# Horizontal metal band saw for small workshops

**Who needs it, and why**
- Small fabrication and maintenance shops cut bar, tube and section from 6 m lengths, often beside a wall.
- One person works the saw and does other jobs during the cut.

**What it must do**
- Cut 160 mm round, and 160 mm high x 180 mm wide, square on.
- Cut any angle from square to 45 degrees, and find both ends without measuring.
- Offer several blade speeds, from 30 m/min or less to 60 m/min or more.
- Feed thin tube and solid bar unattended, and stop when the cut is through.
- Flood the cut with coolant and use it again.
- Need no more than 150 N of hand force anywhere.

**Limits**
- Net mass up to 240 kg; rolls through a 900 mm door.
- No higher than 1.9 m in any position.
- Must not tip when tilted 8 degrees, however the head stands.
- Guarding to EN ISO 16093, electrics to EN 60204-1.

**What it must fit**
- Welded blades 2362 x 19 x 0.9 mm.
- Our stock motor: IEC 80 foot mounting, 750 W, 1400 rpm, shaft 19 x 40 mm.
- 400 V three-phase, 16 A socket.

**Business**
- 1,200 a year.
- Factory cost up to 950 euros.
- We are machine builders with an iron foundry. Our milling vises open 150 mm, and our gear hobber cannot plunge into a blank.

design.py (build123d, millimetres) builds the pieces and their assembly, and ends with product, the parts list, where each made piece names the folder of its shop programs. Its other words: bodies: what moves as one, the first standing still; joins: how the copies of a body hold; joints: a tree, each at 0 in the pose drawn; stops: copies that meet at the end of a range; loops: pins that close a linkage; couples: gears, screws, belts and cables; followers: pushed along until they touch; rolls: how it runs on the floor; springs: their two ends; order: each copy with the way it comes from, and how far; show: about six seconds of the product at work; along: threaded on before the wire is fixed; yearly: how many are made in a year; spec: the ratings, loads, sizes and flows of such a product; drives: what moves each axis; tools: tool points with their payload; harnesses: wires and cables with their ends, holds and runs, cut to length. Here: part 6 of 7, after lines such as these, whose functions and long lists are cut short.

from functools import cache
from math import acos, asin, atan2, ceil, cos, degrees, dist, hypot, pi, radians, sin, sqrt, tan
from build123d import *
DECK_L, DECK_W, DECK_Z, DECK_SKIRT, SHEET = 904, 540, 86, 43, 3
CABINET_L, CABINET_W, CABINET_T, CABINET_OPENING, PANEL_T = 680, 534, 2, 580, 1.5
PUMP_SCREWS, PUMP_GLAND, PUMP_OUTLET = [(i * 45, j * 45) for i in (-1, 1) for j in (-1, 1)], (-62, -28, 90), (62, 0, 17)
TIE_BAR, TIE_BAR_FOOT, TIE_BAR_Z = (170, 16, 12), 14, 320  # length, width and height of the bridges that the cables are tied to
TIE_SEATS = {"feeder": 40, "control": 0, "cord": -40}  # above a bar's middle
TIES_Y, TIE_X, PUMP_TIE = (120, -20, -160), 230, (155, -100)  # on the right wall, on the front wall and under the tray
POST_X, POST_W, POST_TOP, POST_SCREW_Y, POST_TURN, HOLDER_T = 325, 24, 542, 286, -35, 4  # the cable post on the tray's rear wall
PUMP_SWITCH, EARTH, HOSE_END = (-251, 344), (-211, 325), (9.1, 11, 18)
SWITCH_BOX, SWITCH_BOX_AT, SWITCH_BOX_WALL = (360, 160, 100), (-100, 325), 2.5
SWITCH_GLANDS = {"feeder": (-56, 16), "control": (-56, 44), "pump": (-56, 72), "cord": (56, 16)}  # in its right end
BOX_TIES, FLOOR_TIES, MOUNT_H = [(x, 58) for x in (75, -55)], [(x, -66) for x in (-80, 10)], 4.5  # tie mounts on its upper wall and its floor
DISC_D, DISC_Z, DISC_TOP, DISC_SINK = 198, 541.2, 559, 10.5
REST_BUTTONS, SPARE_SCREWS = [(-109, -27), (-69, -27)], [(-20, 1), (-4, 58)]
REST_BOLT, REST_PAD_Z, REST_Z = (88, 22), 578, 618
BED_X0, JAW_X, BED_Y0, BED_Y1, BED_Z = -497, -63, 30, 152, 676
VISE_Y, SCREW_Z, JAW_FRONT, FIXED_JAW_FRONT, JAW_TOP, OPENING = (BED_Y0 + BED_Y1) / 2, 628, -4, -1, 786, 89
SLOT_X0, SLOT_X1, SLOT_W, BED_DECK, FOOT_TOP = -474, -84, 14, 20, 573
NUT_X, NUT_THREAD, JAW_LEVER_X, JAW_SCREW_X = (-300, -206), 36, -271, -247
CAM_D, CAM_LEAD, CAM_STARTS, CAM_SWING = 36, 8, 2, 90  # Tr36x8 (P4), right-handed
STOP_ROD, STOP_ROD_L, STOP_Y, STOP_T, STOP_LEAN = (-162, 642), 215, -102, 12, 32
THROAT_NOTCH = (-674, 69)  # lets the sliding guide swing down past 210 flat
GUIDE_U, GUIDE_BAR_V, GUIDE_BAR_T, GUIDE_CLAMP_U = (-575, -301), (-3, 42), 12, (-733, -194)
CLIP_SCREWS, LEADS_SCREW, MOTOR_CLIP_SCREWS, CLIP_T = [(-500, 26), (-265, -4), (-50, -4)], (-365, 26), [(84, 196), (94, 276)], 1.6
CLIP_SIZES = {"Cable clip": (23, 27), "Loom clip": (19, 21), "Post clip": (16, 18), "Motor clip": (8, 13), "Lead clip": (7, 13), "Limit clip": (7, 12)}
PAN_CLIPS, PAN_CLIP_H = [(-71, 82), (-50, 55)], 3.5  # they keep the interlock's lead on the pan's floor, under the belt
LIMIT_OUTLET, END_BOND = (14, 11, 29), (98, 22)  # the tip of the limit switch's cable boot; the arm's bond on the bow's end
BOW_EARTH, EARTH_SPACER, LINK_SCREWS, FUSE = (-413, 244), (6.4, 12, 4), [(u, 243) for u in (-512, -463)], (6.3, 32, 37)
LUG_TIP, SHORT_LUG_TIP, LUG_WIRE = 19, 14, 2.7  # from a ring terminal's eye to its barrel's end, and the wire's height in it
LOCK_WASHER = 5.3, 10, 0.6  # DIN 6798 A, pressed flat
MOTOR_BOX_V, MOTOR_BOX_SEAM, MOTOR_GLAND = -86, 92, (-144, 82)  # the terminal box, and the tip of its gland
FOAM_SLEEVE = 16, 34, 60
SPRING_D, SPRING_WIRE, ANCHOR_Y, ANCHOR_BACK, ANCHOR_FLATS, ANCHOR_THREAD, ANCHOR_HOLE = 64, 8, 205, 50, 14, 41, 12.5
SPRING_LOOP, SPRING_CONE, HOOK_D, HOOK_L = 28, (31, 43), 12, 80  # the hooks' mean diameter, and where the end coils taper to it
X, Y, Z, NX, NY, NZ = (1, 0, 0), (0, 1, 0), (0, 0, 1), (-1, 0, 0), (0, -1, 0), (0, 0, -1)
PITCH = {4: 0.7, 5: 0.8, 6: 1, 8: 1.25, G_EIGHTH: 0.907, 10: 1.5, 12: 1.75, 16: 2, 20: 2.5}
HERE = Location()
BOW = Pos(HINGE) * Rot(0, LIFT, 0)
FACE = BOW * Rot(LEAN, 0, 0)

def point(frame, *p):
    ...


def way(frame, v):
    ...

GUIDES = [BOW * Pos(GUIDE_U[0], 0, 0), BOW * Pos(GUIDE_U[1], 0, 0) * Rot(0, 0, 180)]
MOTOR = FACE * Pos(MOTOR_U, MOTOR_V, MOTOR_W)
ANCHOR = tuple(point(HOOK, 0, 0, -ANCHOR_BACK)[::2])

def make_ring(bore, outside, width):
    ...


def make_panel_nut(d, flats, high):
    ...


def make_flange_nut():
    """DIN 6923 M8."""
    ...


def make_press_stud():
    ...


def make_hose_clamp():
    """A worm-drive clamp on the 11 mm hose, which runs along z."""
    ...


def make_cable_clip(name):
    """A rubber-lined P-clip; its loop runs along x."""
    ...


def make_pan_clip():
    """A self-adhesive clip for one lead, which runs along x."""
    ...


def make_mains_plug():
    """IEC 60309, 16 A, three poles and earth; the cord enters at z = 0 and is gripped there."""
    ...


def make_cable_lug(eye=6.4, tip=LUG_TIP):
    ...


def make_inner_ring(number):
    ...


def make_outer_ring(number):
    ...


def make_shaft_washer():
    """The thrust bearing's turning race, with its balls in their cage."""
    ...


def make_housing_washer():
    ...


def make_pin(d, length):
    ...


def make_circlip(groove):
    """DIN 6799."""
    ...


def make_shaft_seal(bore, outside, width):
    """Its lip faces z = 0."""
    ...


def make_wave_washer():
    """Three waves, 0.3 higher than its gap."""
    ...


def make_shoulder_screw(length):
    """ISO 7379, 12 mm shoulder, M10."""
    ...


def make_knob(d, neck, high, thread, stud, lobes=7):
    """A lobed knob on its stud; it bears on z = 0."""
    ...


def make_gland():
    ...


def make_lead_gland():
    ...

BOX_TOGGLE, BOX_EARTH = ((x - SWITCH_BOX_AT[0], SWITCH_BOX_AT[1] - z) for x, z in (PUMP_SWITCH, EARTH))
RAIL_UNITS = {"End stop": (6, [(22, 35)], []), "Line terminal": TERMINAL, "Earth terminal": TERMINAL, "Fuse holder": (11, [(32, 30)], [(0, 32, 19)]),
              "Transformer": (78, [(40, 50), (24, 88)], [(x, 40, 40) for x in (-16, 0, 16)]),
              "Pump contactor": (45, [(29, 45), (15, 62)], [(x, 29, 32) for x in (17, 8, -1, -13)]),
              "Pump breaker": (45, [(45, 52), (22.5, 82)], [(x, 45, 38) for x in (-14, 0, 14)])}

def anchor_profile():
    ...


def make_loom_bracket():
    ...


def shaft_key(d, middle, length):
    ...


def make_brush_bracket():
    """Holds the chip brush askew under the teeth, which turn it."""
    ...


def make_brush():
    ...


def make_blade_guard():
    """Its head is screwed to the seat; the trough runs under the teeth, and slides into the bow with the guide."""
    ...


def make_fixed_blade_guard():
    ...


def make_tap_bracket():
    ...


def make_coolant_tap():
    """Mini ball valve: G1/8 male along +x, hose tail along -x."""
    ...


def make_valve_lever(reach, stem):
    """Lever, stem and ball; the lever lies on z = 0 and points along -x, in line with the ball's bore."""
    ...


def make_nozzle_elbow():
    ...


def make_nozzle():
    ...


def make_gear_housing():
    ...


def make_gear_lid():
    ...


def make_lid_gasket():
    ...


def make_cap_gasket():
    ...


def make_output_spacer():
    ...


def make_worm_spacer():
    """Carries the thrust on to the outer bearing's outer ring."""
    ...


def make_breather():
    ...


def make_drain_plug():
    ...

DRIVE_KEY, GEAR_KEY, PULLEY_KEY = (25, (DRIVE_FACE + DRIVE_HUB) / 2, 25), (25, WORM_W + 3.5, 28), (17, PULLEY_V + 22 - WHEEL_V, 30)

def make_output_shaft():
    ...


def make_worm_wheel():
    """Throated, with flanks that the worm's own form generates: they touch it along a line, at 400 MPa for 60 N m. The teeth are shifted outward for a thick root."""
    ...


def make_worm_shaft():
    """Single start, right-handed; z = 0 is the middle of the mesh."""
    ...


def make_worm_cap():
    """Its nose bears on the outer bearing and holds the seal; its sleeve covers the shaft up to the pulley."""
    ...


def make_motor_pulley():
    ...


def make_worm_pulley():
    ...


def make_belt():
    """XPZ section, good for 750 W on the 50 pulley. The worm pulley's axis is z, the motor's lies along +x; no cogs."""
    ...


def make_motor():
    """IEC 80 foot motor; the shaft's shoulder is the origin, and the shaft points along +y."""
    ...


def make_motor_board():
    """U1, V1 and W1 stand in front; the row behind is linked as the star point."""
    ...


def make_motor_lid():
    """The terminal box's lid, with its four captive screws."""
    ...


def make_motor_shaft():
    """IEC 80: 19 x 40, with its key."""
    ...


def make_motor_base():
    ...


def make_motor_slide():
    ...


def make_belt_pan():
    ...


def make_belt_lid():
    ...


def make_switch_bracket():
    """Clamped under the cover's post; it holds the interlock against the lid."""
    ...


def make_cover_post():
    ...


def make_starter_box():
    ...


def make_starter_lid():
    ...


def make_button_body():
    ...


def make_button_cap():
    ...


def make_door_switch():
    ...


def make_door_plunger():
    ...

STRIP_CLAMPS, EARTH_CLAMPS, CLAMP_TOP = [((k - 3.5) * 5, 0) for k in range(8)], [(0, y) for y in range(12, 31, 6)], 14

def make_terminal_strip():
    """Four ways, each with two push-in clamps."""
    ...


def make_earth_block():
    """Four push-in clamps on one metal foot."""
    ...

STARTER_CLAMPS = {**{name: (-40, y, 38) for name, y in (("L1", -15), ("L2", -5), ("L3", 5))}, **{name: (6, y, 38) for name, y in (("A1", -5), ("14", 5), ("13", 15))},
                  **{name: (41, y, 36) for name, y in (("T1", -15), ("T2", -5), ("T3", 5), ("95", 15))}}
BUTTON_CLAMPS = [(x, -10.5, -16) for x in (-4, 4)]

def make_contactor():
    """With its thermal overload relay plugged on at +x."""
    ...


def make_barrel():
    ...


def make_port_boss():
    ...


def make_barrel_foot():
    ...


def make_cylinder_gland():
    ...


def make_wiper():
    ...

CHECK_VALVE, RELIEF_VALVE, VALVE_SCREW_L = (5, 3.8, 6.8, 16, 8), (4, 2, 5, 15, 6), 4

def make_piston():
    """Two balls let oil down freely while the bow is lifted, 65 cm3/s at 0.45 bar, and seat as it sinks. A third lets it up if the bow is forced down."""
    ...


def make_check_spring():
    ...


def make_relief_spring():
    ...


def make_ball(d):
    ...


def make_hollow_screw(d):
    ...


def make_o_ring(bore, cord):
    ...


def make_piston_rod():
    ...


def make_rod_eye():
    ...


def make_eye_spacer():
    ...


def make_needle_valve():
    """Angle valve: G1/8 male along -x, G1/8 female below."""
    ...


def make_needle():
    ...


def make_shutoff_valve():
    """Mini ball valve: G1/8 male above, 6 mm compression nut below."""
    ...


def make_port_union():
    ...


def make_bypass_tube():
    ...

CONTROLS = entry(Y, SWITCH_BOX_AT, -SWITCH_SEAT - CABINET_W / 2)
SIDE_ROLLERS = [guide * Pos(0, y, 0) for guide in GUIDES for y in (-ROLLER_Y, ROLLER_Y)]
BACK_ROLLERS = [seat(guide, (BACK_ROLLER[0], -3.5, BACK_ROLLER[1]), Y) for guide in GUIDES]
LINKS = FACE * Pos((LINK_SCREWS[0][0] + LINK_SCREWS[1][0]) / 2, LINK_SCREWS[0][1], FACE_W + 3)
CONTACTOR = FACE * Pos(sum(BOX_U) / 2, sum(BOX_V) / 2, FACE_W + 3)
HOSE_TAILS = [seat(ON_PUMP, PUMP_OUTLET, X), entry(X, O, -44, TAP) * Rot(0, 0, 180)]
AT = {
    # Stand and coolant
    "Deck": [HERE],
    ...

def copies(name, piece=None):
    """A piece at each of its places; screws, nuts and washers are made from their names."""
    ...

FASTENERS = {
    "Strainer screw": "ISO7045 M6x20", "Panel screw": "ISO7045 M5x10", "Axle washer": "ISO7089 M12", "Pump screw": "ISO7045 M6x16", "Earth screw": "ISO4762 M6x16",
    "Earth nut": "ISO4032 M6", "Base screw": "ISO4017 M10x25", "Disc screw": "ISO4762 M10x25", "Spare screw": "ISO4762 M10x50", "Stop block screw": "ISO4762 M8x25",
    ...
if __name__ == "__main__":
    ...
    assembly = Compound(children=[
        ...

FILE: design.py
        *copies("Roller clip", make_circlip(6)),  # Roller clip
        *copies("Roller nut"),  # Roller nut
        *copies("Side bearing inner", make_inner_ring("608")),  # Side bearing inner
        *copies("Side bearing outer", make_outer_ring("608")),  # Side bearing outer
        *copies("Back bearing inner", make_inner_ring("608")),  # Back bearing inner
        *copies("Back bearing outer", make_outer_ring("608")),  # Back bearing outer
        *copies("Back pin", make_pin(8, 40)),  # Back pin
        *copies("Blade guard", make_blade_guard()),  # Blade guard
        *copies("Fixed blade guard", make_fixed_blade_guard()),  # Fixed blade guard
        *copies("Brush bracket", make_brush_bracket()),  # Brush bracket
        *copies("Brush", make_brush()),  # Brush
        *copies("Brush screw"),  # Brush screw
        *copies("Brush nut"),  # Brush nut
        *copies("Brush bracket screw"),  # Brush bracket screw
        *copies("Blade guard screw"),  # Blade guard screw
        *copies("Tap bracket", make_tap_bracket()),  # Tap bracket
        *copies("Tap bracket screw"),  # Tap bracket screw
        *copies("Coolant tap", make_coolant_tap()),  # Coolant tap
        *copies("Tap hose clamp", make_hose_clamp()),  # Tap hose clamp
        *copies("Tap lever", make_valve_lever(36, 13.1)),  # Tap lever
        *copies("Nozzle elbow", make_nozzle_elbow()),  # Nozzle elbow
        *copies("Nozzle", make_nozzle()),  # Nozzle
        *copies("Gear housing", make_gear_housing()),  # Gear housing
        *copies("Gearbox screw"),  # Gearbox screw
        *copies("Gear lid", make_gear_lid()),  # Gear lid
        *copies("Lid gasket", make_lid_gasket()),  # Lid gasket
        *copies("Lid dowel", make_pin(5, 12)),  # Lid dowel
        *copies("Breather", make_breather()),  # Breather
        *copies("Level plug", make_drain_plug()),  # Level plug
        *copies("Drain plug", make_drain_plug()),  # Drain plug
        *copies("Gear lid screw"),  # Gear lid screw
        *copies("Output shaft", make_output_shaft()),  # Output shaft
        *copies("Output bearing inner", make_inner_ring("6005")),  # Output bearing inner
        *copies("Output bearing outer", make_outer_ring("6005")),  # Output bearing outer
        *copies("Output seal", make_shaft_seal(30, 47, 7)),  # Output seal
        *copies("Output spacer", make_output_spacer()),  # Output spacer
        *copies("Worm wheel", make_worm_wheel()),  # Worm wheel
        *copies("Worm wheel key", shaft_key(*GEAR_KEY)),  # Worm wheel key
        *copies("Worm shaft", make_worm_shaft()),  # Worm shaft
        *copies("Worm bearing inner", make_inner_ring("6003")),  # Worm bearing inner
        *copies("Worm bearing outer", make_outer_ring("6003")),  # Worm bearing outer
        *copies("Worm thrust bearing inner", make_shaft_washer()),  # Worm thrust bearing inner
        *copies("Worm thrust bearing outer", make_housing_washer()),  # Worm thrust bearing outer
        *copies("Wave washer", make_wave_washer()),  # Wave washer
        *copies("Worm seal", make_shaft_seal(17, 28, 7)),  # Worm seal
        *copies("Worm spacer", make_worm_spacer()),  # Worm spacer
        *copies("Worm cap", make_worm_cap()),  # Worm cap
        *copies("Cap gasket", make_cap_gasket()),  # Cap gasket
        *copies("Worm cap screw"),  # Worm cap screw
        *copies("Motor base", make_motor_base()),  # Motor base
        *copies("Motor base screw"),  # Motor base screw
        *copies("Motor slide", make_motor_slide()),  # Motor slide
        *copies("Motor slide washer"),  # Motor slide washer
        *copies("Motor slide screw"),  # Motor slide screw
        *copies("Adjuster"),  # Adjuster
        *copies("Adjuster nut"),  # Adjuster nut
        *copies("Motor", make_motor()),  # Motor
        *copies("Motor board", make_motor_board()),  # Motor board
        *copies("Motor lid", make_motor_lid()),  # Motor lid
        *copies("Motor lug", make_cable_lug(4.3)),  # Motor lug
        *copies("Motor lug nut"),  # Motor lug nut
        *copies("Motor earth screw"),  # Motor earth screw
        *copies("Motor shaft", make_motor_shaft()),  # Motor shaft
        *copies("Motor stud", make_press_stud()),  # Motor stud
        *copies("Motor nut", make_flange_nut()),  # Motor nut
        *copies("Motor pulley", make_motor_pulley()),  # Motor pulley
        *copies("Motor pulley screw"),  # Motor pulley screw
        *copies("Worm pulley", make_worm_pulley()),  # Worm pulley
        *copies("Worm pulley key", shaft_key(*PULLEY_KEY)),  # Worm pulley key
        *copies("Worm pulley screw"),  # Worm pulley screw
        *copies("Belt", make_belt()),  # Belt
        *copies("Belt pan", make_belt_pan()),  # Belt pan
        *copies("Belt pan washer"),  # Belt pan washer
        *copies("Belt pan screw"),  # Belt pan screw
        *copies("Belt lid", make_belt_lid()),  # Belt lid
        *copies("Lid pin", make_pin(4, 60)),  # Lid pin
        *copies("Cover post", make_cover_post()),  # Cover post
        *copies("Cover post washer", make_ring(6.4, 18, 1.6)),  # Cover post washer
        *copies("Cover post screw"),  # Cover post screw
        *copies("Lid knob", make_knob(30, 5, 15, 6, 12)),  # Lid knob
        *copies("Switch bracket", make_switch_bracket()),  # Switch bracket
        *copies("Lid switch", make_door_switch()),  # Lid switch
        *copies("Lid plunger", make_door_plunger()),  # Lid plunger
        *copies("Interlock screw"),  # Interlock screw
        *copies("Interlock nut"),  # Interlock nut
        *copies("Starter box", make_starter_box()),  # Starter box
        *copies("Starter lid", make_starter_lid()),  # Starter lid
        *copies("Contactor", make_contactor()),  # Contactor
        *copies("Door switch", make_door_switch()),  # Door switch
        *copies("Door plunger", make_door_plunger()),  # Door plunger
        *copies("Lead gland", make_lead_gland()),  # Lead gland
        *copies("Lead gland nut", make_panel_nut(8, 11, 3)),  # Lead gland nut
        *copies("Earth block", make_earth_block()),  # Earth block
        *copies("Bonding lug", make_cable_lug()),  # Bonding lug
        *copies("Bonding screw"),  # Bonding screw
        *copies("Earth spacer", make_ring(*EARTH_SPACER)),  # Earth spacer
        *copies("Bow earth screw"),  # Bow earth screw
        *copies("Door bond lug", make_cable_lug(5.3, SHORT_LUG_TIP)),  # Door bond lug
        *copies("End bond lug", make_cable_lug(5.3)),  # End bond lug
        *copies("End bond screw"),  # End bond screw
        *copies("Lock washer", make_ring(*LOCK_WASHER)),  # Lock washer
        *copies("Skirt bond screw"),  # Skirt bond screw
        *copies("Door bond screw"),  # Door bond screw
        *copies("Door bond nut"),  # Door bond nut
        *copies("Terminal strip", make_terminal_strip()),  # Terminal strip
        *copies("Holder screw"),  # Holder screw
        *copies("Door switch screw"),  # Door switch screw
        *copies("Button body", make_button_body()),  # Button body
        *copies("Start button", make_button_cap()),  # Start button
        *copies("Stop button", make_button_cap()),  # Stop button
        *copies("Starter screw"),  # Starter screw
        *copies("Gland", make_gland()),  # Gland
        *copies("Cable clip", make_cable_clip("Cable clip")),  # Cable clip
        *copies("Loom clip", make_cable_clip("Loom clip")),  # Loom clip
        *copies("Post clip", make_cable_clip("Post clip")),  # Post clip
        *copies("Motor clip", make_cable_clip("Motor clip")),  # Motor clip
        *copies("Lead clip", make_cable_clip("Lead clip")),  # Lead clip
        *copies("Limit clip", make_cable_clip("Limit clip")),  # Limit clip
        *copies("Clip screw"),  # Clip screw
        *copies("Short clip screw"),  # Short clip screw
        *copies("Pan clip", make_pan_clip()),  # Pan clip
        *copies("Loom bracket", make_loom_bracket()),  # Loom bracket
        *copies("Loom bracket screw"),  # Loom bracket screw
        *copies("Mains plug", make_mains_plug()),  # Mains plug
        *copies("Barrel", make_barrel()),  # Barrel
        *copies("Barrel foot", make_barrel_foot()),  # Barrel foot
        *copies("Port boss", make_port_boss()),  # Port boss
        *copies("Cylinder gland", make_cylinder_gland()),  # Cylinder gland
        *copies("Fill plug"),  # Fill plug
        *copies("Plug seal", make_ring(6.2, 10, 1)),  # Plug seal
        *copies("Gland seal", make_o_ring(34.5, 2)),  # Gland seal
        *copies("Wiper", make_wiper()),  # Wiper
        *copies("Rod seal", make_o_ring(13.4, 2.5)),  # Rod seal
        *copies("Foam sleeve", make_ring(*FOAM_SLEEVE)),  # Foam sleeve
        *copies("Piston", make_piston()),  # Piston
        *copies("Piston seal", make_o_ring(32.5, 3)),  # Piston seal
        *copies("Piston nut"),  # Piston nut
        *copies("Check ball", make_ball(CHECK_VALVE[0])),  # Check ball
        *copies("Check spring", make_check_spring()),  # Check spring
        *copies("Check screw", make_hollow_screw(CHECK_VALVE[-1])),  # Check screw
        *copies("Relief ball", make_ball(RELIEF_VALVE[0])),  # Relief ball
        *copies("Relief spring", make_relief_spring()),  # Relief spring
        *copies("Relief screw", make_hollow_screw(RELIEF_VALVE[-1])),  # Relief screw
        *copies("Piston rod", make_piston_rod()),  # Piston rod
        *copies("Rod eye", make_rod_eye()),  # Rod eye
        *copies("Eye spacer", make_eye_spacer()),  # Eye spacer
        *copies("Eye screw", make_shoulder_screw(40)),  # Eye screw
        *copies("Foot pivot screw", make_shoulder_screw(50)),  # Foot pivot screw
        *copies("Needle valve", make_needle_valve()),  # Needle valve
        *copies("Needle", make_needle()),  # Needle
        *copies("Shutoff valve", make_shutoff_valve()),  # Shutoff valve
        *copies("Shutoff lever", make_valve_lever(26, 20.1)),  # Shutoff lever
        *copies("Port union", make_port_union()),  # Port union
        *copies("Bypass tube", make_bypass_tube()),  # Bypass tube
    ])


# ---------------------------------------------------------------- product
STEEL, THIN, TURNED, SHAFT, IRON = "mild steel S235", "steel DC01", "free-cutting steel 11SMnPb30", "steel C45", "cast iron"
END_SWITCH = "roller plunger limit switch IP67, 400 V 3 A, normally closed, opens at 1.2 of 3 mm, with its cable 2 x 0.75 mm2"
SAW_MOTOR = "motor IEC 80 B3, 400 V three-phase, 750 W, 1400 rpm"
HARD, TOUGH_IRON = "bearing steel 100Cr6", "ductile iron GJS-600"
GREY, WHITE, GREEN, BLACK, BEIGE, COVER = "#66646d paint", "#ebe9ec paint", "#bfe62a paint", "#1a191a paint", "#e6d3cc plastic", "#2b292b plastic"
DARK, BRIGHT, BRASS, PLASTIC, RUBBER, HOSE = "blackened steel", "steel", "brass", "black plastic", "black rubber", "#e4e0e0 plastic"
EARTH_CORE, DOOR_SWITCH = "#9ac42a plastic", "sealed plunger microswitch IP67, 3 A, normally open, with its lead"
ENCLOSURE = "enclosure IP65 360 x 160 x 100, four M16 entries"
STARTER = "enclosed direct-on-line starter 400 V: contactor 9 A with 24 V coil, overload 1.8 to 2.5 A, start and stop buttons"


def made(folder, material, finish, **more):
    return {"folder": folder, "material": material, "finish": finish, **more}


def bought(name, finish, material, grams, **more):
    return {"bought": name, "finish": finish, "material": material, "grams": grams, **more}


def male(d, pitch, start, end):
    """A thread between two points, or two heights on the z axis."""
    start, end = (p if hasattr(p, "__len__") else (0, 0, p) for p in (start, end))
    return {"male": True, "d": d, "pitch": pitch, "from": start, "to": end}


def female(*sizes):
    return {**male(*sizes), "male": False}


def each(*names):
    """All copies of these pieces; the name of one copy stands for itself."""
    return [copy for name in names for copy in ([f"{name}-{k + 1}" for k in range(len(AT[name]))] if name in AT else [name])]


def place_of(copy):
    name, _, k = copy.rpartition("-")
    return AT[name][int(k) - 1]


def on_guide(k, *names):
    """The copies that belong to the sliding (0) or the fixed (1) guide."""
    return [copy for name in names for copy in each(name)[k * len(AT[name]) // 2:(k + 1) * len(AT[name]) // 2]]


def joint(name, kind, on, moves, frame, axis=Z, span=None, **more):
    return {"name": name, "type": kind, "on": on, "moves": moves, "at": list(frame.position), "axis": way(frame, axis), **({"range": span} if span else {}), **more}


def put(names, side=None, travel=40, frame=HERE, **more):
    return {"put": each(*names.split(", ")), **({"from": way(frame, side), "travel": travel} if side else {}), **more}


def axial(*names, travel=35, side=Z):
    """Each copy goes in along its own axis."""
    return [put(copy, side, travel, place_of(copy)) for copy in each(*names)]


def bearing(name, k, side, travel):
    return put(f"{name} bearing inner-{k}, {name} bearing outer-{k}", side, travel, place_of(f"{name} bearing inner-{k}"))


def group(name, *steps):
    return {"group": name, "steps": list(steps)}


def guide_steps(k):
    """One guide seat with its rollers, on its arm."""
    frame, steps = GUIDES[k], []
    for pin in (2 * k + 1, 2 * k + 2):
        steps += [group(f"roller {pin}", put(f"Roller pin-{pin}"), bearing("Side", 2 * pin, NZ, 20), bearing("Side", 2 * pin - 1, NZ, 20), *axial(f"Roller clip-{pin}", side=NX)),
                  put(f"@roller {pin}", NZ, 40, frame), *axial(f"Roller nut-{pin}", travel=12)]
    return [put(f"Guide seat-{k + 1}"), bearing("Back", k + 1, X, 60), *axial(f"Back pin-{k + 1}", travel=45), *steps,
            put(("Sliding guide arm", "Fixed guide arm")[k], NX, 20, frame), *axial(f"Seat screw-{k + 1}"),
            put(("Blade guard", "Fixed blade guard")[k], (NY, Y)[k], 30, frame), *axial(f"Blade guard screw-{k + 1}", travel=12)]


GUIDE_PARTS = "Guide seat", "Seat screw", "Roller pin", "Roller clip", "Roller nut", "Side bearing inner", "Back bearing inner", "Back pin", "Blade guard screw"
ROLLERS = {**{f"side roller {k + 1}": (place, k // 2, each("Side bearing outer")[2 * k:2 * k + 2]) for k, place in enumerate(SIDE_ROLLERS)},
           **{f"back roller {k + 1}": (place, k, [f"Back bearing outer-{k + 1}"]) for k, place in enumerate(BACK_ROLLERS)}}
JAW_TRAVEL = [SLOT_X0 - NUT_X[0], OPENING]
GUIDE_TRAVEL = [THROAT_NOTCH[0] - GUIDE_U[0] + 27, 70]
UNSCREWED, RELEASED = 12 * 360, {"vise lever": -CAM_SWING / 2}


# ---------------------------------------------------------------- wiring
GLAND_GRIP, GLAND_THROUGH, LEAD_GRIP, LEAD_THROUGH = 14, 22, 8, 14  # a gland's seal above its seat, and the jacket's length behind the seal


def lead(frame, *points):
    """Where the fitter leads a run."""
    return [point(frame, *p) for p in points]


def run(start, length, finish, frame=HERE, *points, **more):
    """The free length between two ends or holds."""
    return {"via": [start, length, *lead(frame, *points), finish], **more}


def dressed(start, finish, frame=HERE, *corners):
    """Single cores, bent by hand at the corners, which give them their length."""
    return run(start, 0, finish, frame, *corners, dressed=True)


def end(copy, by, at, out, frame=None, **more):
    frame = frame or place_of(copy)
    return {"on": copy, "by": by, "at": point(frame, *at), "out": way(frame, out), **more}


def lug(copy, screw, size, tip=LUG_TIP, **more):
    return end(screw, f"ring {size}", (0, tip, LUG_WIRE), Y, place_of(copy), drawn=copy, **more)


def rail_clamp(copy, k, side):
    """A clamp of a unit on the rail, on its upper (-1) or lower (1) side."""
    x, y, z = RAIL_UNITS[copy.rpartition("-")[0]][2][k]
    return end(copy, "ferrule", (x, side * y, z), (0, side, 0))


def strip_clamps(*ks):
    """One or two neighbouring clamps of the starter's terminal strip."""
    return end("Terminal strip-1", "ferrule", (sum(STRIP_CLAMPS[k - 1][0] for k in ks) / len(ks), 0, CLAMP_TOP), Z, row=way(LINKS, NX), pitch=5)


def jacket_end(frame, at, along, body):
    return {"by": "strip", "at": point(frame, *at), "along": way(frame, along), "body": body}


def behind(gland, body, seal=GLAND_GRIP, through=GLAND_THROUGH):
    """The jacket ends where it comes out of its gland's thread."""
    return jacket_end(place_of(gland), (0, 0, seal - through), NZ, body)


def grip(copy, at, along=Z, **more):
    return {"by": copy, "at": point(place_of(copy), *at), "along": way(place_of(copy), along), **more}


def in_gland(copy, at=GLAND_GRIP, **more):
    return grip(copy, (0, 0, at), **more)


def in_clip(copy):
    d, reach = CLIP_SIZES[copy.rpartition("-")[0]]
    return grip(copy, (0, reach, d / 2 + CLIP_T), X)


def tie(copy, high, aside=0):
    return {"tie": copy, "at": point(place_of(copy), 0, aside, high), "along": way(place_of(copy), X)}


def cabinet_ties(line, d):
    return {f"{line} tie {k}": tie(f"Tie bar-{k}", TIE_BAR[2] + d / 2, TIE_SEATS[line]) for k in (1, 2, 3, 4)}


def along_walls(line, first, last, *points):
    """From the cabinet's gland over the four tie bars into the switch box."""
    return [run(f"{line} entry", first, f"{line} tie 1", HERE, *points), *[run(f"{line} tie {k}", TIES_Y[k - 1] - TIES_Y[k] + 1, f"{line} tie {k + 1}") for k in (1, 2)],
            run(f"{line} tie 3", 160, f"{line} tie 4"), run(f"{line} tie 4", last, f"{line} gland"), run(f"{line} gland", GLAND_THROUGH, f"{line} low")]


def cable(kind, d, start, finish, nets, colours, amps):
    cores = [[net, str(k + 1), str(k + 1), colour, 0 if net == "PE" else amps] for k, (net, colour) in enumerate(zip(nets, colours))]
    return {"kind": kind, "d": d, "from": start, "to": finish, "cores": cores}


def tails(line, start, size, *ends):
    """A cable's cores from the end of its jacket to their terminals."""
    return [[net, f"{start}.{pin}", to if "." in to else f"{to}.1", f"{size} mm2 {colour}", amps] for (net, pin, _, colour, amps), to in zip(line["cores"], ends)]


def link(net, start, finish, kind, amps):
    return [net, f"{start}.1", f"{finish}.1", kind, amps]


POWER_D, LIGHT_D, SWITCH_LEAD_D = 8, 7, 4
MAINS, FOUR_CORES, TWO_CORES = ("L1", "L2", "L3", "PE"), ("brown", "black", "grey", "green-yellow"), ("brown", "blue")
SUPPLY_A, MOTOR_A, PUMP_A, PRIMARY_A, CONTROL_A = 2.3, 2.1, 0.18, 0.16, 0.5
CORD = cable("4x1.5 oil-resistant flex cable", POWER_D, "plug", "cord low", MAINS, FOUR_CORES, SUPPLY_A)
FEEDER = cable("4x1.5 oil-resistant flex cable", POWER_D, "feeder low", "feeder high", MAINS, FOUR_CORES, MOTOR_A)
MOTOR_CABLE = cable("4x1.5 oil-resistant flex cable", POWER_D, "motor out", "motor in", ("U", "V", "W", "PE"), FOUR_CORES, MOTOR_A)
PUMP_CABLE = cable("4x0.75 oil-resistant flex cable", LIGHT_D, "pump cable", "pump", ("PUMP U", "PUMP V", "PUMP W", "PE"), FOUR_CORES, PUMP_A)

CONTROL_CABLE = cable("3x0.75 oil-resistant flex cable", LIGHT_D, "control low", "control high", ("24V", "0V", "RUN"), FOUR_CORES, CONTROL_A)
LID_LEAD = cable("2x0.25 flex cable", SWITCH_LEAD_D, "lid switch", "lid lead", ("24V", "LID SHUT"), TWO_CORES, CONTROL_A)
DOOR_LEAD = cable("2x0.25 flex cable", SWITCH_LEAD_D, "door switch", "door lead", ("LID SHUT", "DOOR SHUT"), TWO_CORES, CONTROL_A)
LIMIT_CABLE = cable("2x0.75 oil-resistant flex cable", LIGHT_D, "limit switch", "limit cable", ("DOOR SHUT", "BOW UP"), TWO_CORES, CONTROL_A)
MAINS_LINK, FUSED_LINK, CONTROL_LINK, BUTTON_LINK, BOND = "1.5 mm2 black", "0.75 mm2 black", "0.75 mm2 red", "0.75 mm2 flex red", "2.5 mm2 flex green-yellow"
UPPER, LOWER, OUTER, INNER = -1, 1, 0, 1  # the sides of the rail, and the two clamps on each side of a terminal
CLIPS_ON = "Short clip screw-4"  # the last step before the lids go on
PHASES = [(k, f"Line terminal-{k + 2}", f"L{k + 1}") for k in range(3)]
TOGGLE_TABS = [end("Pump switch-1", "spade 6.3", (BOX_TOGGLE[0], BOX_TOGGLE[1] + y, 24), Z, CONTROLS) for y in (-9, 9)]


def lane(copy, k, side, y, z=None):
    """The corner before a clamp on the rail."""
    x, _, high = RAIL_UNITS[copy.rpartition("-")[0]][2][k]
    return point(CONTROLS.inverse() * place_of(copy), x, 0, 0)[0], side * y, z or high


def mains_ends(line, side):
    """Cord and feeder take the outer clamps of the line terminals, one from each side."""
    return {f"{line} {net}": rail_clamp(copy, OUTER, side) for net, copy in zip(MAINS, (*each("Line terminal")[1:], "Earth terminal-2"))}


def mains_cores(line, side):
    """The earth core is the longest, so that it is the last to pull out."""
    return [dressed(f"{line} low", f"{line} {net}", CONTROLS, (140, *SWITCH_GLANDS[line]), (110, side * y, 16), lane(copy, OUTER, side, y))
            for net, copy, y in zip(MAINS, (*each("Line terminal")[1:], "Earth terminal-2"), (58, 54, 50, 62))]


SWITCH_BOX_LINKS = {
    "name": "Switch box links", "after": "Earth nut-1",
    "ends": {
        **{f"{net} tap": rail_clamp(copy, INNER, UPPER) for _, copy, net in PHASES}, **{f"{net} fuse tap": rail_clamp(copy, INNER, LOWER) for _, copy, net in PHASES[:2]},
        **{f"breaker {net} {name}": rail_clamp("Pump breaker-1", k, side) for k, _, net in PHASES for name, side in (("in", UPPER), ("out", LOWER))},
        **{f"pump contactor {net}": rail_clamp("Pump contactor-1", k, LOWER) for k, _, net in PHASES},
        **{f"fuse {net} {name}": rail_clamp(f"Fuse holder-{3 - k}", 0, side) for k, _, net in PHASES[:2] for name, side in (("in", LOWER), ("out", UPPER))},
        **{f"primary {net}": rail_clamp("Transformer-1", k + 1, UPPER) for k, _, net in PHASES[:2]},
        **{f"secondary {name}": rail_clamp("Transformer-1", k, LOWER) for k, name in enumerate(("earth", "0V", "24V"))},
        "fuse 24V in": rail_clamp("Fuse holder-1", 0, LOWER), "0V in": rail_clamp("Line terminal-1", OUTER, LOWER), "0V pump": rail_clamp("Line terminal-1", INNER, LOWER),
        "pump A1": rail_clamp("Pump contactor-1", 3, UPPER), "pump A2": rail_clamp("Pump contactor-1", 3, LOWER), "toggle out": TOGGLE_TABS[1],
        "PE secondary": rail_clamp("Earth terminal-1", INNER, LOWER), "PE cabinet": rail_clamp("Earth terminal-1", OUTER, UPPER), "cabinet": lug("Earth lug-1", "Earth screw-1", "M6")},
    "holds": {f"floor tie {k}": tie(f"Tie mount-{k + 2}", MOUNT_H + 2.6) for k in (1, 2)},
    "runs": [
        *[dressed(f"{net} tap", f"breaker {net} in", CONTROLS, lane(copy, INNER, UPPER, 58 + 4 * k, 38 + 7 * k), lane("Pump breaker-1", k, UPPER, 58 + 4 * k))
          for k, copy, net in PHASES],
        *[dressed(f"breaker {net} out", f"pump contactor {net}", CONTROLS, lane("Pump breaker-1", k, LOWER, 66 - 4 * k), lane("Pump contactor-1", k, LOWER, 66 - 4 * k))
          for k, _, net in PHASES],
        *[dressed(f"{net} fuse tap", f"fuse {net} in", CONTROLS, lane(copy, INNER, LOWER, 47 + 5 * k), lane(f"Fuse holder-{3 - k}", 0, LOWER, 47 + 5 * k, 38),
                  lane(f"Fuse holder-{3 - k}", 0, LOWER, 47 + 5 * k)) for k, copy, net in PHASES[:2]],
        *[dressed(f"fuse {net} out", f"primary {net}", CONTROLS, lane(f"Fuse holder-{3 - k}", 0, UPPER, 57 - 4 * k), lane("Transformer-1", k + 1, UPPER, 57 - 4 * k))
          for k, _, net in PHASES[:2]],
        dressed("secondary 24V", "fuse 24V in", CONTROLS, (-30, 54, 40), (-1.5, 54, 19)),
        dressed("secondary 0V", "0V in", CONTROLS, (-46, 59, 40), (-10, 59, 19), (29, 59, 19)),
        dressed("secondary earth", "PE secondary", CONTROLS, (-62, 64, 40), (35, 64, 48), (35, 36, 44)),
        dressed("0V pump", "pump A2", CONTROLS, (29, 32, 38), (29, 44, 58), (116.5, 52, 58), (116.5, 44, 32)),
        dressed("cabinet", "floor tie 1", CONTROLS, (-111, -66, 7)), dressed("toggle out", "floor tie 1", CONTROLS, (-151, -10, 48), (-128, -30, 48), (-128, -68, 9)),
        dressed("floor tie 1", "floor tie 2"), dressed("floor tie 2", "PE cabinet", CONTROLS, (35, -62, 9), (35, -48, 19)),
        dressed("floor tie 2", "pump A1", CONTROLS, (34, -71, 8), (70, -72, 29), (116.5, -72, 32))],
    "wires": [
        *[link(net, f"{net} tap", f"breaker {net} in", MAINS_LINK, PUMP_A) for *_, net in PHASES],
        *[link(f"{net} PUMP", f"breaker {net} out", f"pump contactor {net}", FUSED_LINK, PUMP_A) for *_, net in PHASES],
        *[link(net, f"{net} fuse tap", f"fuse {net} in", MAINS_LINK, PRIMARY_A) for *_, net in PHASES[:2]],
        *[link(f"{net} FUSED", f"fuse {net} out", f"primary {net}", FUSED_LINK, PRIMARY_A) for *_, net in PHASES[:2]],
        link("24V UNFUSED", "secondary 24V", "fuse 24V in", CONTROL_LINK, CONTROL_A), link("0V", "secondary 0V", "0V in", CONTROL_LINK, CONTROL_A),
        link("0V", "0V pump", "pump A2", CONTROL_LINK, CONTROL_A / 2), link("PUMP ON", "toggle out", "pump A1", CONTROL_LINK, CONTROL_A / 2),
        link("PE", "secondary earth", "PE secondary", "1.5 mm2 green-yellow", 0), link("PE", "cabinet", "PE cabinet", BOND, 0)]}

MAINS_CORD = {
    "name": "Mains cord", "after": "Mains plug-1",
    "ends": {"plug": end("Mains plug-1", "mould", (0, 0, 0), NZ), "cord low": behind("Switch box gland-4", "frame"), **mains_ends("cord", LOWER)},
    "holds": {"cord entry": in_gland("Cabinet gland-3"), **cabinet_ties("cord", POWER_D), "cord gland": in_gland("Switch box gland-4")},
    "runs": [
        run("plug", 2480, "cord entry", HERE, (-525, 400, 6), (-470, 530, 4), (-350, 560, 4), (100, 560, 4), (165, 505, 4), (100, 450, 4), (-230, 450, 4), (-290, 400, 4), (-230, 345, 4),
            (120, 345, 4), (215, 350, 55), (272, 350, 165), (308, 333, 250)),
        *along_walls("cord", 163, 138), *mains_cores("cord", LOWER)],
    "cables": [CORD], "wires": tails(CORD, "cord low", 1.5, *[f"cord {net}" for net in MAINS])}

# Its slack lies on the tank, and lets it stand behind the cabinet.
PUMP_LEAD = {
    "name": "Pump cable", "after": CLIPS_ON,
    "ends": {"pump": end("Pump-1", "lead", (PUMP_GLAND[0], PUMP_GLAND[1] + 12, PUMP_GLAND[2]), NY, after="@tank"),
             "pump cable": behind("Switch box gland-3", "frame"),
             **{f"pump {net}": rail_clamp("Pump contactor-1", k, UPPER) for k, _, net in PHASES}, "pump PE": rail_clamp("Earth terminal-2", INNER, UPPER)},
    "holds": {"pump gland": in_gland("Pump gland-1", after="@tank"), "pump tie": tie("Tie bar-5", TIE_BAR[2] + LIGHT_D / 2), "pump entry": in_gland("Switch box gland-3")},
    "runs": [
        run("pump", 26, "pump gland"),
        run("pump gland", 680, "pump tie", HERE, (-122, 0, 338), (-110, -55, 295), (-50, -66, 262), (15, -10, 262), (80, 50, 272), (145, 40, 335), (155, -30, 410)),
        run("pump tie", 146, "pump entry", HERE, (155, -150, 410), (138, -184, 386)), run("pump entry", GLAND_THROUGH, "pump cable"),
        *[dressed("pump cable", f"pump {net}", CONTROLS, lane("Pump contactor-1", k, UPPER, 52 + 2 * k, 72), lane("Pump contactor-1", k, UPPER, 44)) for k, _, net in PHASES],
        dressed("pump cable", "pump PE", CONTROLS, (145, -62, 76), (41, -52, 74), (41, -34, 38))],
    "cables": [PUMP_CABLE], "wires": tails(PUMP_CABLE, "pump cable", 0.75, *[f"pump {net}" for net in MAINS])}

STARTER_CABLES = "feeder high", "limit cable", "motor out", "control high"  # by their glands
MOTOR_PINS = "U1", "V1", "W1", "PE"
LOOM = {
    "name": "Loom", "after": CLIPS_ON,
    "ends": {
        # Switch box
        "feeder low": behind("Switch box gland-1", "frame"), **mains_ends("feeder", UPPER), "control low": behind("Switch box gland-2", "frame"),
        "fuse 24V out": rail_clamp("Fuse holder-1", 0, UPPER), "0V out": rail_clamp("Line terminal-1", OUTER, UPPER), "toggle in": TOGGLE_TABS[0],
        # Starter
        **{name: behind(f"Gland-{k + 1}", "bow") for k, name in enumerate(STARTER_CABLES)},
        **{f"starter {name}": end("Contactor-1", "ferrule", at, Z) for name, at in STARTER_CLAMPS.items() if name not in ("13", "14")},
        **{f"earth {name}": end("Earth block-1", "ferrule", (*EARTH_CLAMPS[k], CLAMP_TOP), Z) for name, k in (("motor", 1), ("feeder", 3))},
        "strip 24V": strip_clamps(8), "strip limit": strip_clamps(3, 2),
        # Motor, whose lugs are crimped on once the cable is through its gland; end-of-cut switch and hose
        "motor in": jacket_end(MOTOR, (0, MOTOR_BOX_V - 35, MOTOR_GLAND[1]), Y, "bow"),
        **{f"motor {name}": lug(copy, "Motor earth screw-1" if name == "PE" else "Motor board-1", "M4", fitted_in_place=True) for name, copy in zip(MOTOR_PINS, each("Motor lug"))},
        "limit switch": end("Limit switch-1", "lead", LIMIT_OUTLET[::-1], X),
        "tap": end("Coolant tap-1", "fitting", (-54, 0, 0), NX), "pump outlet": end("Pump-1", "fitting", (0, 0, 12), Z, HOSE_TAILS[0], after="@tank")},
    "holds": {
        "feeder gland": in_gland("Switch box gland-1"), **cabinet_ties("feeder", POWER_D), "feeder entry": in_gland("Cabinet gland-1"),
        "control gland": in_gland("Switch box gland-2"), **cabinet_ties("control", LIGHT_D), "control entry": in_gland("Cabinet gland-2"),
        **{f"wall tie {k}": tie(f"Tie mount-{k}", MOUNT_H + r) for k, r in ((1, 2.4), (2, 1.2))},
        "tray gland": in_gland("Tray gland-1"), "tray grommet": grip("Tray grommet-1", (0, 0, SHEET / 2)), "post": in_clip("Post clip-1"),
        "pivot clip": in_clip("Loom clip-2"), "clip 3": in_clip("Cable clip-2"), "clip 2": in_clip("Cable clip-1"), "clip 1": in_clip("Loom clip-1"),
        **{f"motor clip {k}": in_clip(f"Motor clip-{k}") for k in (1, 2)}, "limit clip": in_clip("Limit clip-1"),
        **{f"{name} gland": in_gland(f"Gland-{k + 1}") for k, name in enumerate(STARTER_CABLES)},
        "motor gland": grip("Motor-1", (0, MOTOR_GLAND[0] + 6, MOTOR_GLAND[1]), Y), "panel grommet": grip("Grommet-1", (0, 0, PANEL_T / 2), after="@panel")},
    "runs": [
        # In switch box and cabinet
        *mains_cores("feeder", UPPER), dressed("control low", "wall tie 1", CONTROLS, (145, -56, 44), (105, -71.5, 58)),
        dressed("wall tie 1", "0V out", CONTROLS, (50, -71.5, 58), (29, -45, 52), (29, -45, 19)),
        dressed("wall tie 1", "fuse 24V out", CONTROLS, (20, -71.5, 58), (-1.5, -44, 52), (-1.5, -44, 19)),
        dressed("wall tie 1", "wall tie 2"), dressed("wall tie 2", "toggle in", CONTROLS, (-110, -70, 58), (-151, -28, 58)),
        *along_walls("feeder", 180, 139, (308, 232, 408), (301, 200, 398), (314, 160, 370)), *along_walls("control", 166, 158),
        # Round the tray's corner to the post: the feeder from under it, the control cable through its end wall
        run("feeder entry", 270, "post", HERE, (402, 241, 412), (428, 243, 450), (426, 248, 500), (405, 260, 542), (372, 278, 556)),
        run("control entry", 195, "tray gland", HERE, (324, 322, 356), (340, 345, 385), (358, 335, 425)), run("tray gland", 115, "tray grommet", HERE, (361, 245, 482), (367, 214, 477)),
        run("tray grommet", 205, "post", HERE, (414, 206, 478), (427, 211, 505), (415, 232, 545), (378, 272, 557)),
        # One loop behind the tray takes both lift and mitre; the hose hangs beside it
        run("post", 610, "pivot clip", HERE, (265, 360, 535), (235, 430, 545), (255, 465, 610), (300, 420, 680), (338, 335, 725), cover="spiral"),
        run("pump outlet", 335, "panel grommet", HERE, (90, 112, 285), (185, 165, 350), (214, 225, 383)),
        run("panel grommet", 620, "pivot clip", HERE, (205, 345, 392), (180, 420, 460), (185, 440, 570), (255, 390, 670), (330, 330, 722)),
        # Along the back of the bow, under the belt lid's hinge
        run("pivot clip", 129, "clip 3", BOW, (6, 268, 135), (-14, 266, 172), cover="ties"), run("clip 3", 216, "clip 2", FACE, (-160, 324, -37), cover="ties"),
        run("clip 2", 239, "clip 1", cover="ties"),
        run("clip 1", 490, "tap", FACE, (-570, 318, 22), (-615, 305, 50), (-672, 268, 58), (-728, 200, 62), (-732, 112, 72), (-700, 62, 76)),
        run("clip 1", 205, "feeder high gland", FACE, (-560, 322, 12), (-598, 306, 40), (-597, 272, 63)),
        run("clip 1", 185, "limit cable gland", FACE, (-552, 328, 10), (-590, 326, 38), (-590, 299, 64)),
        run("clip 2", 205, "motor out gland", FACE, (-296, 322, -14), (-304, 314, 35), (-320, 288, 60), (-348, 262, 66)),
        run("clip 2", 185, "control high gland", FACE, (-294, 329, -14), (-306, 324, 30), (-335, 300, 62)), *[run(f"{name} gland", GLAND_THROUGH, name) for name in STARTER_CABLES],
        # Motor; the loop before its gland lets it slide for the belt
        run("clip 3", 205, "motor clip 2", FACE, (30, 326, -30), (70, 324, -12), (81, 308, 26)), run("motor clip 2", 78, "motor clip 1"),
        run("motor clip 1", 320, "motor gland", FACE, (118, 182, 40), (133, 160, 62), (124, 150, 115), (98, 138, 165), (58, 132, 202), (32, 142, 219)), run("motor gland", 17, "motor in"),
        *[dressed("motor in", f"motor {name}") for name in MOTOR_PINS],
        # End-of-cut switch, over the hinge
        run("clip 3", 130, "limit clip", FACE, (-14, 312, -27), (6, 280, -22)), run("limit clip", 225, "limit switch", HERE, (385, 128, 748), (372, 150, 690)),
        # In the starter
        *[dressed("feeder high", f"starter L{k + 1}", CONTACTOR, (-50, -16, 20), (-60, y, 56), (-40, y, 56)) for k, y in enumerate((-15, -5, 5))],
        *[dressed("motor out", f"starter T{k + 1}", CONTACTOR, (50, -16, 20), (61, y, 55), (41, y, 55)) for k, y in enumerate((-15, -5, 5))],
        dressed("feeder high", "earth feeder", CONTACTOR, (-51, -16, 20), (-50, -35, 38), (10, -35, 38), (27.5, -29, 38)),
        dressed("motor out", "earth motor", CONTACTOR, (50, -16, 20), (60, -31, 58), (39.5, -29, 58)),
        dressed("control high", "starter 95", CONTACTOR, (52, 16, 20), (57, 15, 50), (41, 15, 50)),
        dressed("control high", "starter A1", CONTACTOR, (52, 16, 20), (53, 27, 60), (6, -5, 60)),
        dressed("control high", "strip 24V", CONTACTOR, (52, 16, 20), (61, 22, 66), (20, -28, 64), (0.5, -30, 34)),
        dressed("limit cable", "strip limit", CONTACTOR, (-51, 16, 20), (-51, -3, 8), (-52, -28, 7), (-47, -28, 34), (-27, -30, 34))],
    "cables": [FEEDER, CONTROL_CABLE, MOTOR_CABLE, LIMIT_CABLE, {"kind": "clear PVC hose 11x8", "d": HOSE_END[1], "from": "pump outlet", "to": "tap"}],
    "wires": [
        *tails(FEEDER, "feeder low", 1.5, *[f"feeder {net}" for net in MAINS]), *tails(FEEDER, "feeder high", 1.5, "starter L1", "starter L2", "starter L3", "earth feeder"),
        *tails(MOTOR_CABLE, "motor out", 1.5, "starter T1", "starter T2", "starter T3", "earth motor"), *tails(MOTOR_CABLE, "motor in", 1.5, *[f"motor {name}" for name in MOTOR_PINS]),
        *tails(CONTROL_CABLE, "control low", 0.75, "fuse 24V out", "0V out", "toggle in"), *tails(CONTROL_CABLE, "control high", 0.75, "strip 24V", "starter 95", "starter A1"),
        *tails(LIMIT_CABLE, "limit cable", 0.75, "strip limit.1", "strip limit.2")]}

# Each interlock's lead is threaded from the switch outward, and gets its ferrules in the starter.
LID_INTERLOCK = {
    "name": "Lid interlock", "after": CLIPS_ON,
    "ends": {"lid switch": end("Lid switch-1", "lead", (5, 0, 8), Z), "lid lead": behind("Lead gland-1", "bow", LEAD_GRIP, LEAD_THROUGH), "strip": strip_clamps(7, 6)},
    "holds": {**{f"pan clip {k}": grip(f"Pan clip-{k}", (0, 0, PAN_CLIP_H), X) for k in (1, 2)}, "outlet": in_gland("Lead gland-4", LEAD_GRIP),
              **{f"clip {k + 1}": grip(f"Cable clip-{k}", (0, 18.5, 10), X) for k in (1, 2)},
              "lead clip": grip("Lead clip-1", (0, 14.5, 5), X), "inlet": in_gland("Lead gland-1", LEAD_GRIP)},
    "runs": [run("lid switch", 80, "pan clip 1", FACE, (-76, 335, 110), (-76, 319, 101)), run("pan clip 1", 35, "pan clip 2"), run("pan clip 2", 46, "outlet"),
             run("outlet", 57, "clip 3", FACE, (-26, 320, 0), (-33, 319, -18)), run("clip 3", 216, "clip 2", FACE, (-160, 320, -26)),
             run("clip 2", 112, "lead clip", FACE, (-300, 315, -12), (-335, 314, 8)),
             run("lead clip", 120, "inlet", FACE, (-405, 324, 18), (-430, 343, 40), (-439, 338, 56)), run("inlet", LEAD_THROUGH, "lid lead"),
             dressed("lid lead", "strip", CONTACTOR, (30.5, 27, 10), (26, 27, 53), (22, -27, 53), (-7, -30, 34))],
    "cables": [LID_LEAD], "wires": tails(LID_LEAD, "lid lead", 0.25, "strip.1", "strip.2")}

DOOR_INTERLOCK = {
    "name": "Door interlock", "after": CLIPS_ON,
    "ends": {"door switch": end("Door switch-1", "lead", (5, -10, 8), Z), "door lead": behind("Lead gland-2", "bow", LEAD_GRIP, LEAD_THROUGH), "strip": strip_clamps(5, 4)},
    "holds": {"outlet": in_gland("Lead gland-3", LEAD_GRIP), "lead clip": grip("Lead clip-1", (0, 11.5, 5), X), "inlet": in_gland("Lead gland-2", LEAD_GRIP)},
    "runs": [run("door switch", 100, "outlet", FACE, (-272, 235, 20), (-266, 250, 28), (-265, 280, 28)),
             run("outlet", 124, "lead clip", FACE, (-273, 337, 25), (-295, 338, 18), (-335, 320, 14)),
             run("lead clip", 138, "inlet", FACE, (-415, 322, 14), (-449, 343, 38), (-459, 338, 56)), run("inlet", LEAD_THROUGH, "door lead"),
             dressed("door lead", "strip", CONTACTOR, (10.5, 27, 10), (17, 27, 53), (14, -26, 53), (-17, -30, 42))],
    "cables": [DOOR_LEAD], "wires": tails(DOOR_LEAD, "door lead", 0.25, "strip.1", "strip.2")}

# Fine-stranded, and long enough to connect with the lid held off. The stop button's second clamp takes a twin ferrule.
BUTTON_LEADS = {
    "name": "Button leads", "after": CLIPS_ON,
    "ends": {**{name: end(f"Button body-{k // 2 + 1}", "ferrule", BUTTON_CLAMPS[k % 2], NY) for k, name in enumerate(("start 4", "start 3", "stop 2", "stop 1"))},
             **{f"starter {name}": end("Contactor-1", "ferrule", STARTER_CLAMPS[name], Z) for name in ("13", "14")}, "strip stop": strip_clamps(1)},
    "runs": [dressed("strip stop", "stop 1", CONTACTOR, (-34.5, -31, 58), (4, -32, 64), (-8.5, -6, 64)), dressed("stop 2", "start 3", CONTACTOR, (-16.5, -2, 64), (-42.5, -2, 64)),
             dressed("stop 2", "starter 13", CONTACTOR, (-16.5, -12, 73), (14, -12, 73), (6, 15, 70)),
             dressed("start 4", "starter 14", CONTACTOR, (-50.5, -18, 67), (0, -20, 68), (6, 5, 66))],
    "wires": [link(net, *ends, BUTTON_LINK, CONTROL_A) for net, *ends in (
        ("BOW UP", "strip stop", "stop 1"), ("READY", "stop 2", "start 3"), ("READY", "stop 2", "starter 13"), ("RUN", "start 4", "starter 14"))]}

DOOR_BOND_LEAD = {
    "name": "Door bond", "after": "Leaf screw-4",
    "ends": {"skirt": lug("Door bond lug-1", "Skirt bond screw-1", "M5", SHORT_LUG_TIP), "door": lug("Door bond lug-2", "Door bond screw-1", "M5", SHORT_LUG_TIP)},
    "runs": [run("skirt", 76, "door", BOW, (-152, -21, -20), (-167, -20, -10), (-182, -15, -19))], "wires": [link("PE", "skirt", "door", BOND, 0)]}

ARM_BOND_LEAD = {
    "name": "Arm bond", "after": "Hinge nut-2",
    "ends": {"bow": lug("End bond lug-1", "End bond screw-1", "M5"), "arm": lug("Bonding lug-1", "Bonding screw-1", "M6")},
    "runs": [run("bow", 140, "arm", HERE, (385, 112, 715), (368, 128, 680))], "wires": [link("PE", "bow", "arm", BOND, 0)]}

product = {
    "name": "Swivel-bow horizontal metal band saw",
    "yearly": 1200,
    "pieces": {
        **{name: {"bought": size, "finish": DARK} for name, size in FASTENERS.items()},
        # Stand and coolant
        "Deck": made("deck", STEEL, GREY),
        "Cabinet": made("cabinet", STEEL, GREY),
        "Cross member": made("cross_member", STEEL, GREY),
        "Chip tray": made("chip_tray", STEEL, GREY),
        "Drain pipe": made("drain_pipe", STEEL, GREY),
        "Strainer": made("strainer", THIN, BLACK),
        "Strainer spacer": bought("spacer 6.6 x 12 x 8", BRASS, "brass C360", 5),
        "Rear panel": made("rear_panel", THIN, GREY),
        "Grommet": bought("rubber grommet 20 x 11", RUBBER, "rubber NBR", 2),
        "Tray grommet": bought("rubber grommet 22 x 7", RUBBER, "rubber NBR", 3),
        "Tray gland": {"bought": "GLAND M16", "finish": PLASTIC},
        "Clinch nut": {"bought": "CLINCH M5"},
        "Axle": made("axle", TURNED, DARK),
        "Floor wheel": made("floor_wheel", "bakelite", "#333335 plastic"),
        "Cotter": bought("split pin ISO 1234 3.2 x 40", "zinc steel", STEEL, 2, set=True),
        "Tank": made("tank", "HDPE", "white plastic"),
        "Tank insert": bought("blind rivet nut M6", "aluminium", "aluminium 5052-H32", 2, set=True, threads=[female(6, 1, 0, -11)]),
        "Pump": bought("immersion coolant pump 400 V three-phase, 40 W, 0.18 A, 12 l/min, with its cable", BLACK, "aluminium A380", 2600,
                       threads=[female(16, 1.5, PUMP_GLAND, point(Pos(PUMP_GLAND), 0, 12, 0))]),
        "Pump gland": {"bought": "GLAND M16", "finish": PLASTIC},
        "Pump hose clamp": bought("worm-drive hose clamp 8 to 12", BRIGHT, "stainless steel 304", 9),
        "Hose end": bought("clear PVC hose 8 x 11, its end on a hose tail", HOSE, "PVC", 1, flexible=True),
        "Cabinet gland": {"bought": "GLAND M16", "finish": PLASTIC},
        "Gland nut": bought("gland lock nut M16x1.5", PLASTIC, "PA6", 1, threads=[female(16, 1.5, 0, 5)]),
        "Earth lug": bought("ring terminal M6, 2.5 mm2", "zinc steel", "copper", 2),
        "Tie bar": made("tie_bar", STEEL, GREY),
        "Cable post": made("cable_post", STEEL, GREY, threads=[female(5, 0.8, *[(POST_X, POST_SCREW_Y, POST_TOP - depth) for depth in (0, HOLDER_T)])]),
        "Tie mount": bought("self-adhesive cable tie mount 19 x 19", "white plastic", "PA6", 1),
        "Pump switch": bought("toggle switch 2-pole 400 V 10 A, tabs 6.3", "chrome", "brass C360", 25, threads=[male(12, 1, 0, 9)]),
        "Switch box": bought(ENCLOSURE, "grey plastic", "ABS V0", 450,
                             threads=[female(16, 1.5, *[(SWITCH_BOX[0] / 2 - depth, *at) for depth in (0, SWITCH_BOX_WALL)]) for at in SWITCH_GLANDS.values()]),
        "Switch box lid": bought(ENCLOSURE, "grey plastic", "ABS V0", 170),
        "Rail": bought("top-hat rail EN 60715 TH35-7.5, 276 long", "zinc steel", STEEL, 95),
        "Rail stud": bought("weld stud ISO 13918 PT M5 x 10", "copper", STEEL, 1.5, threads=[male(5, 0.8, 2, 10)]),
        "End stop": bought("screw end clamp for TH35 rail", "grey plastic", "PA6 V0", 8),
        "Transformer": bought("control transformer EN 61558-2-6, 400 to 24 V, 63 VA, for TH35 rail", "grey plastic", STEEL, 1300),
        "Pump contactor": bought("mini contactor 3-pole 400 V 6 A with 24 V coil, for TH35 rail", "grey plastic", "PA6-GF30 V0", 180),
        "Pump breaker": bought("motor-protective circuit breaker 3-pole, 0.16 to 0.25 A, for TH35 rail", "grey plastic", "PA6-GF30 V0", 260),
        "Line terminal": bought("feed-through terminal 2.5 mm2, four clamps, for TH35 rail", "grey plastic", "PA6 V0", 13),
        "Earth terminal": bought("protective conductor terminal 2.5 mm2, four clamps, its foot bonded to the TH35 rail", EARTH_CORE, "PA6 V0", 17),
        "Fuse holder": bought("fuse holder with spring clips 6.3 x 32, 500 V, for TH35 rail", PLASTIC, "PA6-GF30 V0", 25),
        "Fuse": bought("ceramic fuse 6.3 x 32, 1 A slow, 500 V", "white plastic", "ceramic", 2),
        "Switch box gland": {"bought": "GLAND M16", "finish": PLASTIC},
        "Switch guard": bought("toggle switch guard 12 mm", "#d8402e plastic", "ABS", 12),
        "Switch nut": bought("panel nut M12x1", "chrome", "brass C360", 2, threads=[female(12, 1, 0, 3)]),
        # Swivel
        "Swivel base": made("swivel_base", IRON, WHITE),
        "Swivel arm": made("swivel_arm", IRON, WHITE, threads=[female(12, 1.75, (*REST_BOLT, 552), (*REST_BOLT, REST_PAD_Z)),
                                                               female(20, 2.5, *[(ANCHOR[0], ANCHOR_Y - depth, ANCHOR[1]) for depth in (0, 29)])]),
        "Grease nipple": bought("grease nipple DIN 71412 A M8x1", "zinc steel", TURNED, 4, threads=[male(8, 1, 0, -5.5)]),
        "Hinge bush": bought("oil-impregnated bush ISO 2795 20 x 24 x 32", "bronze", "sintered bronze", 30),
        "Top disc": made("top_disc", IRON, WHITE, threads=[female(10, 1.5, (*at, DISC_Z), (*at, DISC_TOP)) for at in REST_BUTTONS]),
        "Rest button": made("rest_button", TURNED, DARK, threads=[male(10, 1.5, 0, -14)]),
        "Stop block": made("stop_block", STEEL, WHITE),
        "Stop finger": made("stop_finger", SHAFT, DARK),
        "Finger pin": {"bought": "ISO2338 8x50"},
        "Clamp bar": made("clamp_bar", SHAFT, DARK),
        "Swivel lever": bought("adjustable clamping lever M12 x 45", BLACK, "zinc", 190, threads=[male(12, 1.75, 0, -45)]),
        "Drip tray": made("drip_tray", THIN, BLACK),
        "Drip hanger": made("drip_hanger", STEEL, BLACK),
        "Upper stop pin": bought("hardened dowel pin ISO 8734 16 x 60", BRIGHT, HARD, 94),
        "Stop buffer": bought("polyurethane bush 16 x 36 x 25, 90 Shore A", RUBBER, "rubber PU", 25),
        "Lock-out bolt": made("lock_bolt", SHAFT, DARK),
        "Lock-out clip": {"bought": "DIN6799 9"},
        "Lock-out spring": made("lock_spring", "stainless steel 304", BRIGHT),
        "Lock-out finger": made("lock_finger", SHAFT, DARK),
        "Lock-out pin": {"bought": "ISO2338 8x35"},
        "Limit plate": made("limit_plate", STEEL, "zinc steel"),
        "Limit switch": bought(END_SWITCH, PLASTIC, "PA6-GF30", 62),
        "Limit plunger": bought(END_SWITCH, BRIGHT, SHAFT, 8),
        "Spring anchor": made("spring_anchor", SHAFT, DARK, threads=[male(20, 2.5, *[anchor_profile()[0][1] + length for length in (0, ANCHOR_THREAD)])]),
        "Spring hook": bought("forged eye bolt M12 x 80, class 8.8", DARK, SHAFT, 100, threads=[male(HOOK_D, PITCH[HOOK_D], -19, -HOOK_L)]),
        "Balance spring": made("balance_spring", "spring steel", DARK),
        # Vise
        "Vise bed": made("vise_bed", IRON, GREEN, threads=[female(10, 1.5, *[(STOP_ROD[0], BED_Y0 + depth, STOP_ROD[1]) for depth in (0, 16)])]),
        "Fixed jaw": made("fixed_jaw", TOUGH_IRON, GREEN),
        "Sliding jaw": made("sliding_jaw", TOUGH_IRON, GREEN),
        "Vise nut": made("vise_nut", "ductile iron", DARK),
        "Jaw lever": bought("adjustable clamping lever M10 x 40", BLACK, "zinc", 140, threads=[male(10, 1.5, 0, -40)]),
        "Lead screw": made("lead_screw", SHAFT, BRIGHT),
        "Thrust washer": made("thrust_washer", "phosphor bronze", "bronze"),
        "Crank": made("crank", IRON, GREEN),
        "Crank collar": made("crank_collar", TURNED, DARK),
        "Crank pin": {"bought": "ISO2338 5x30"},
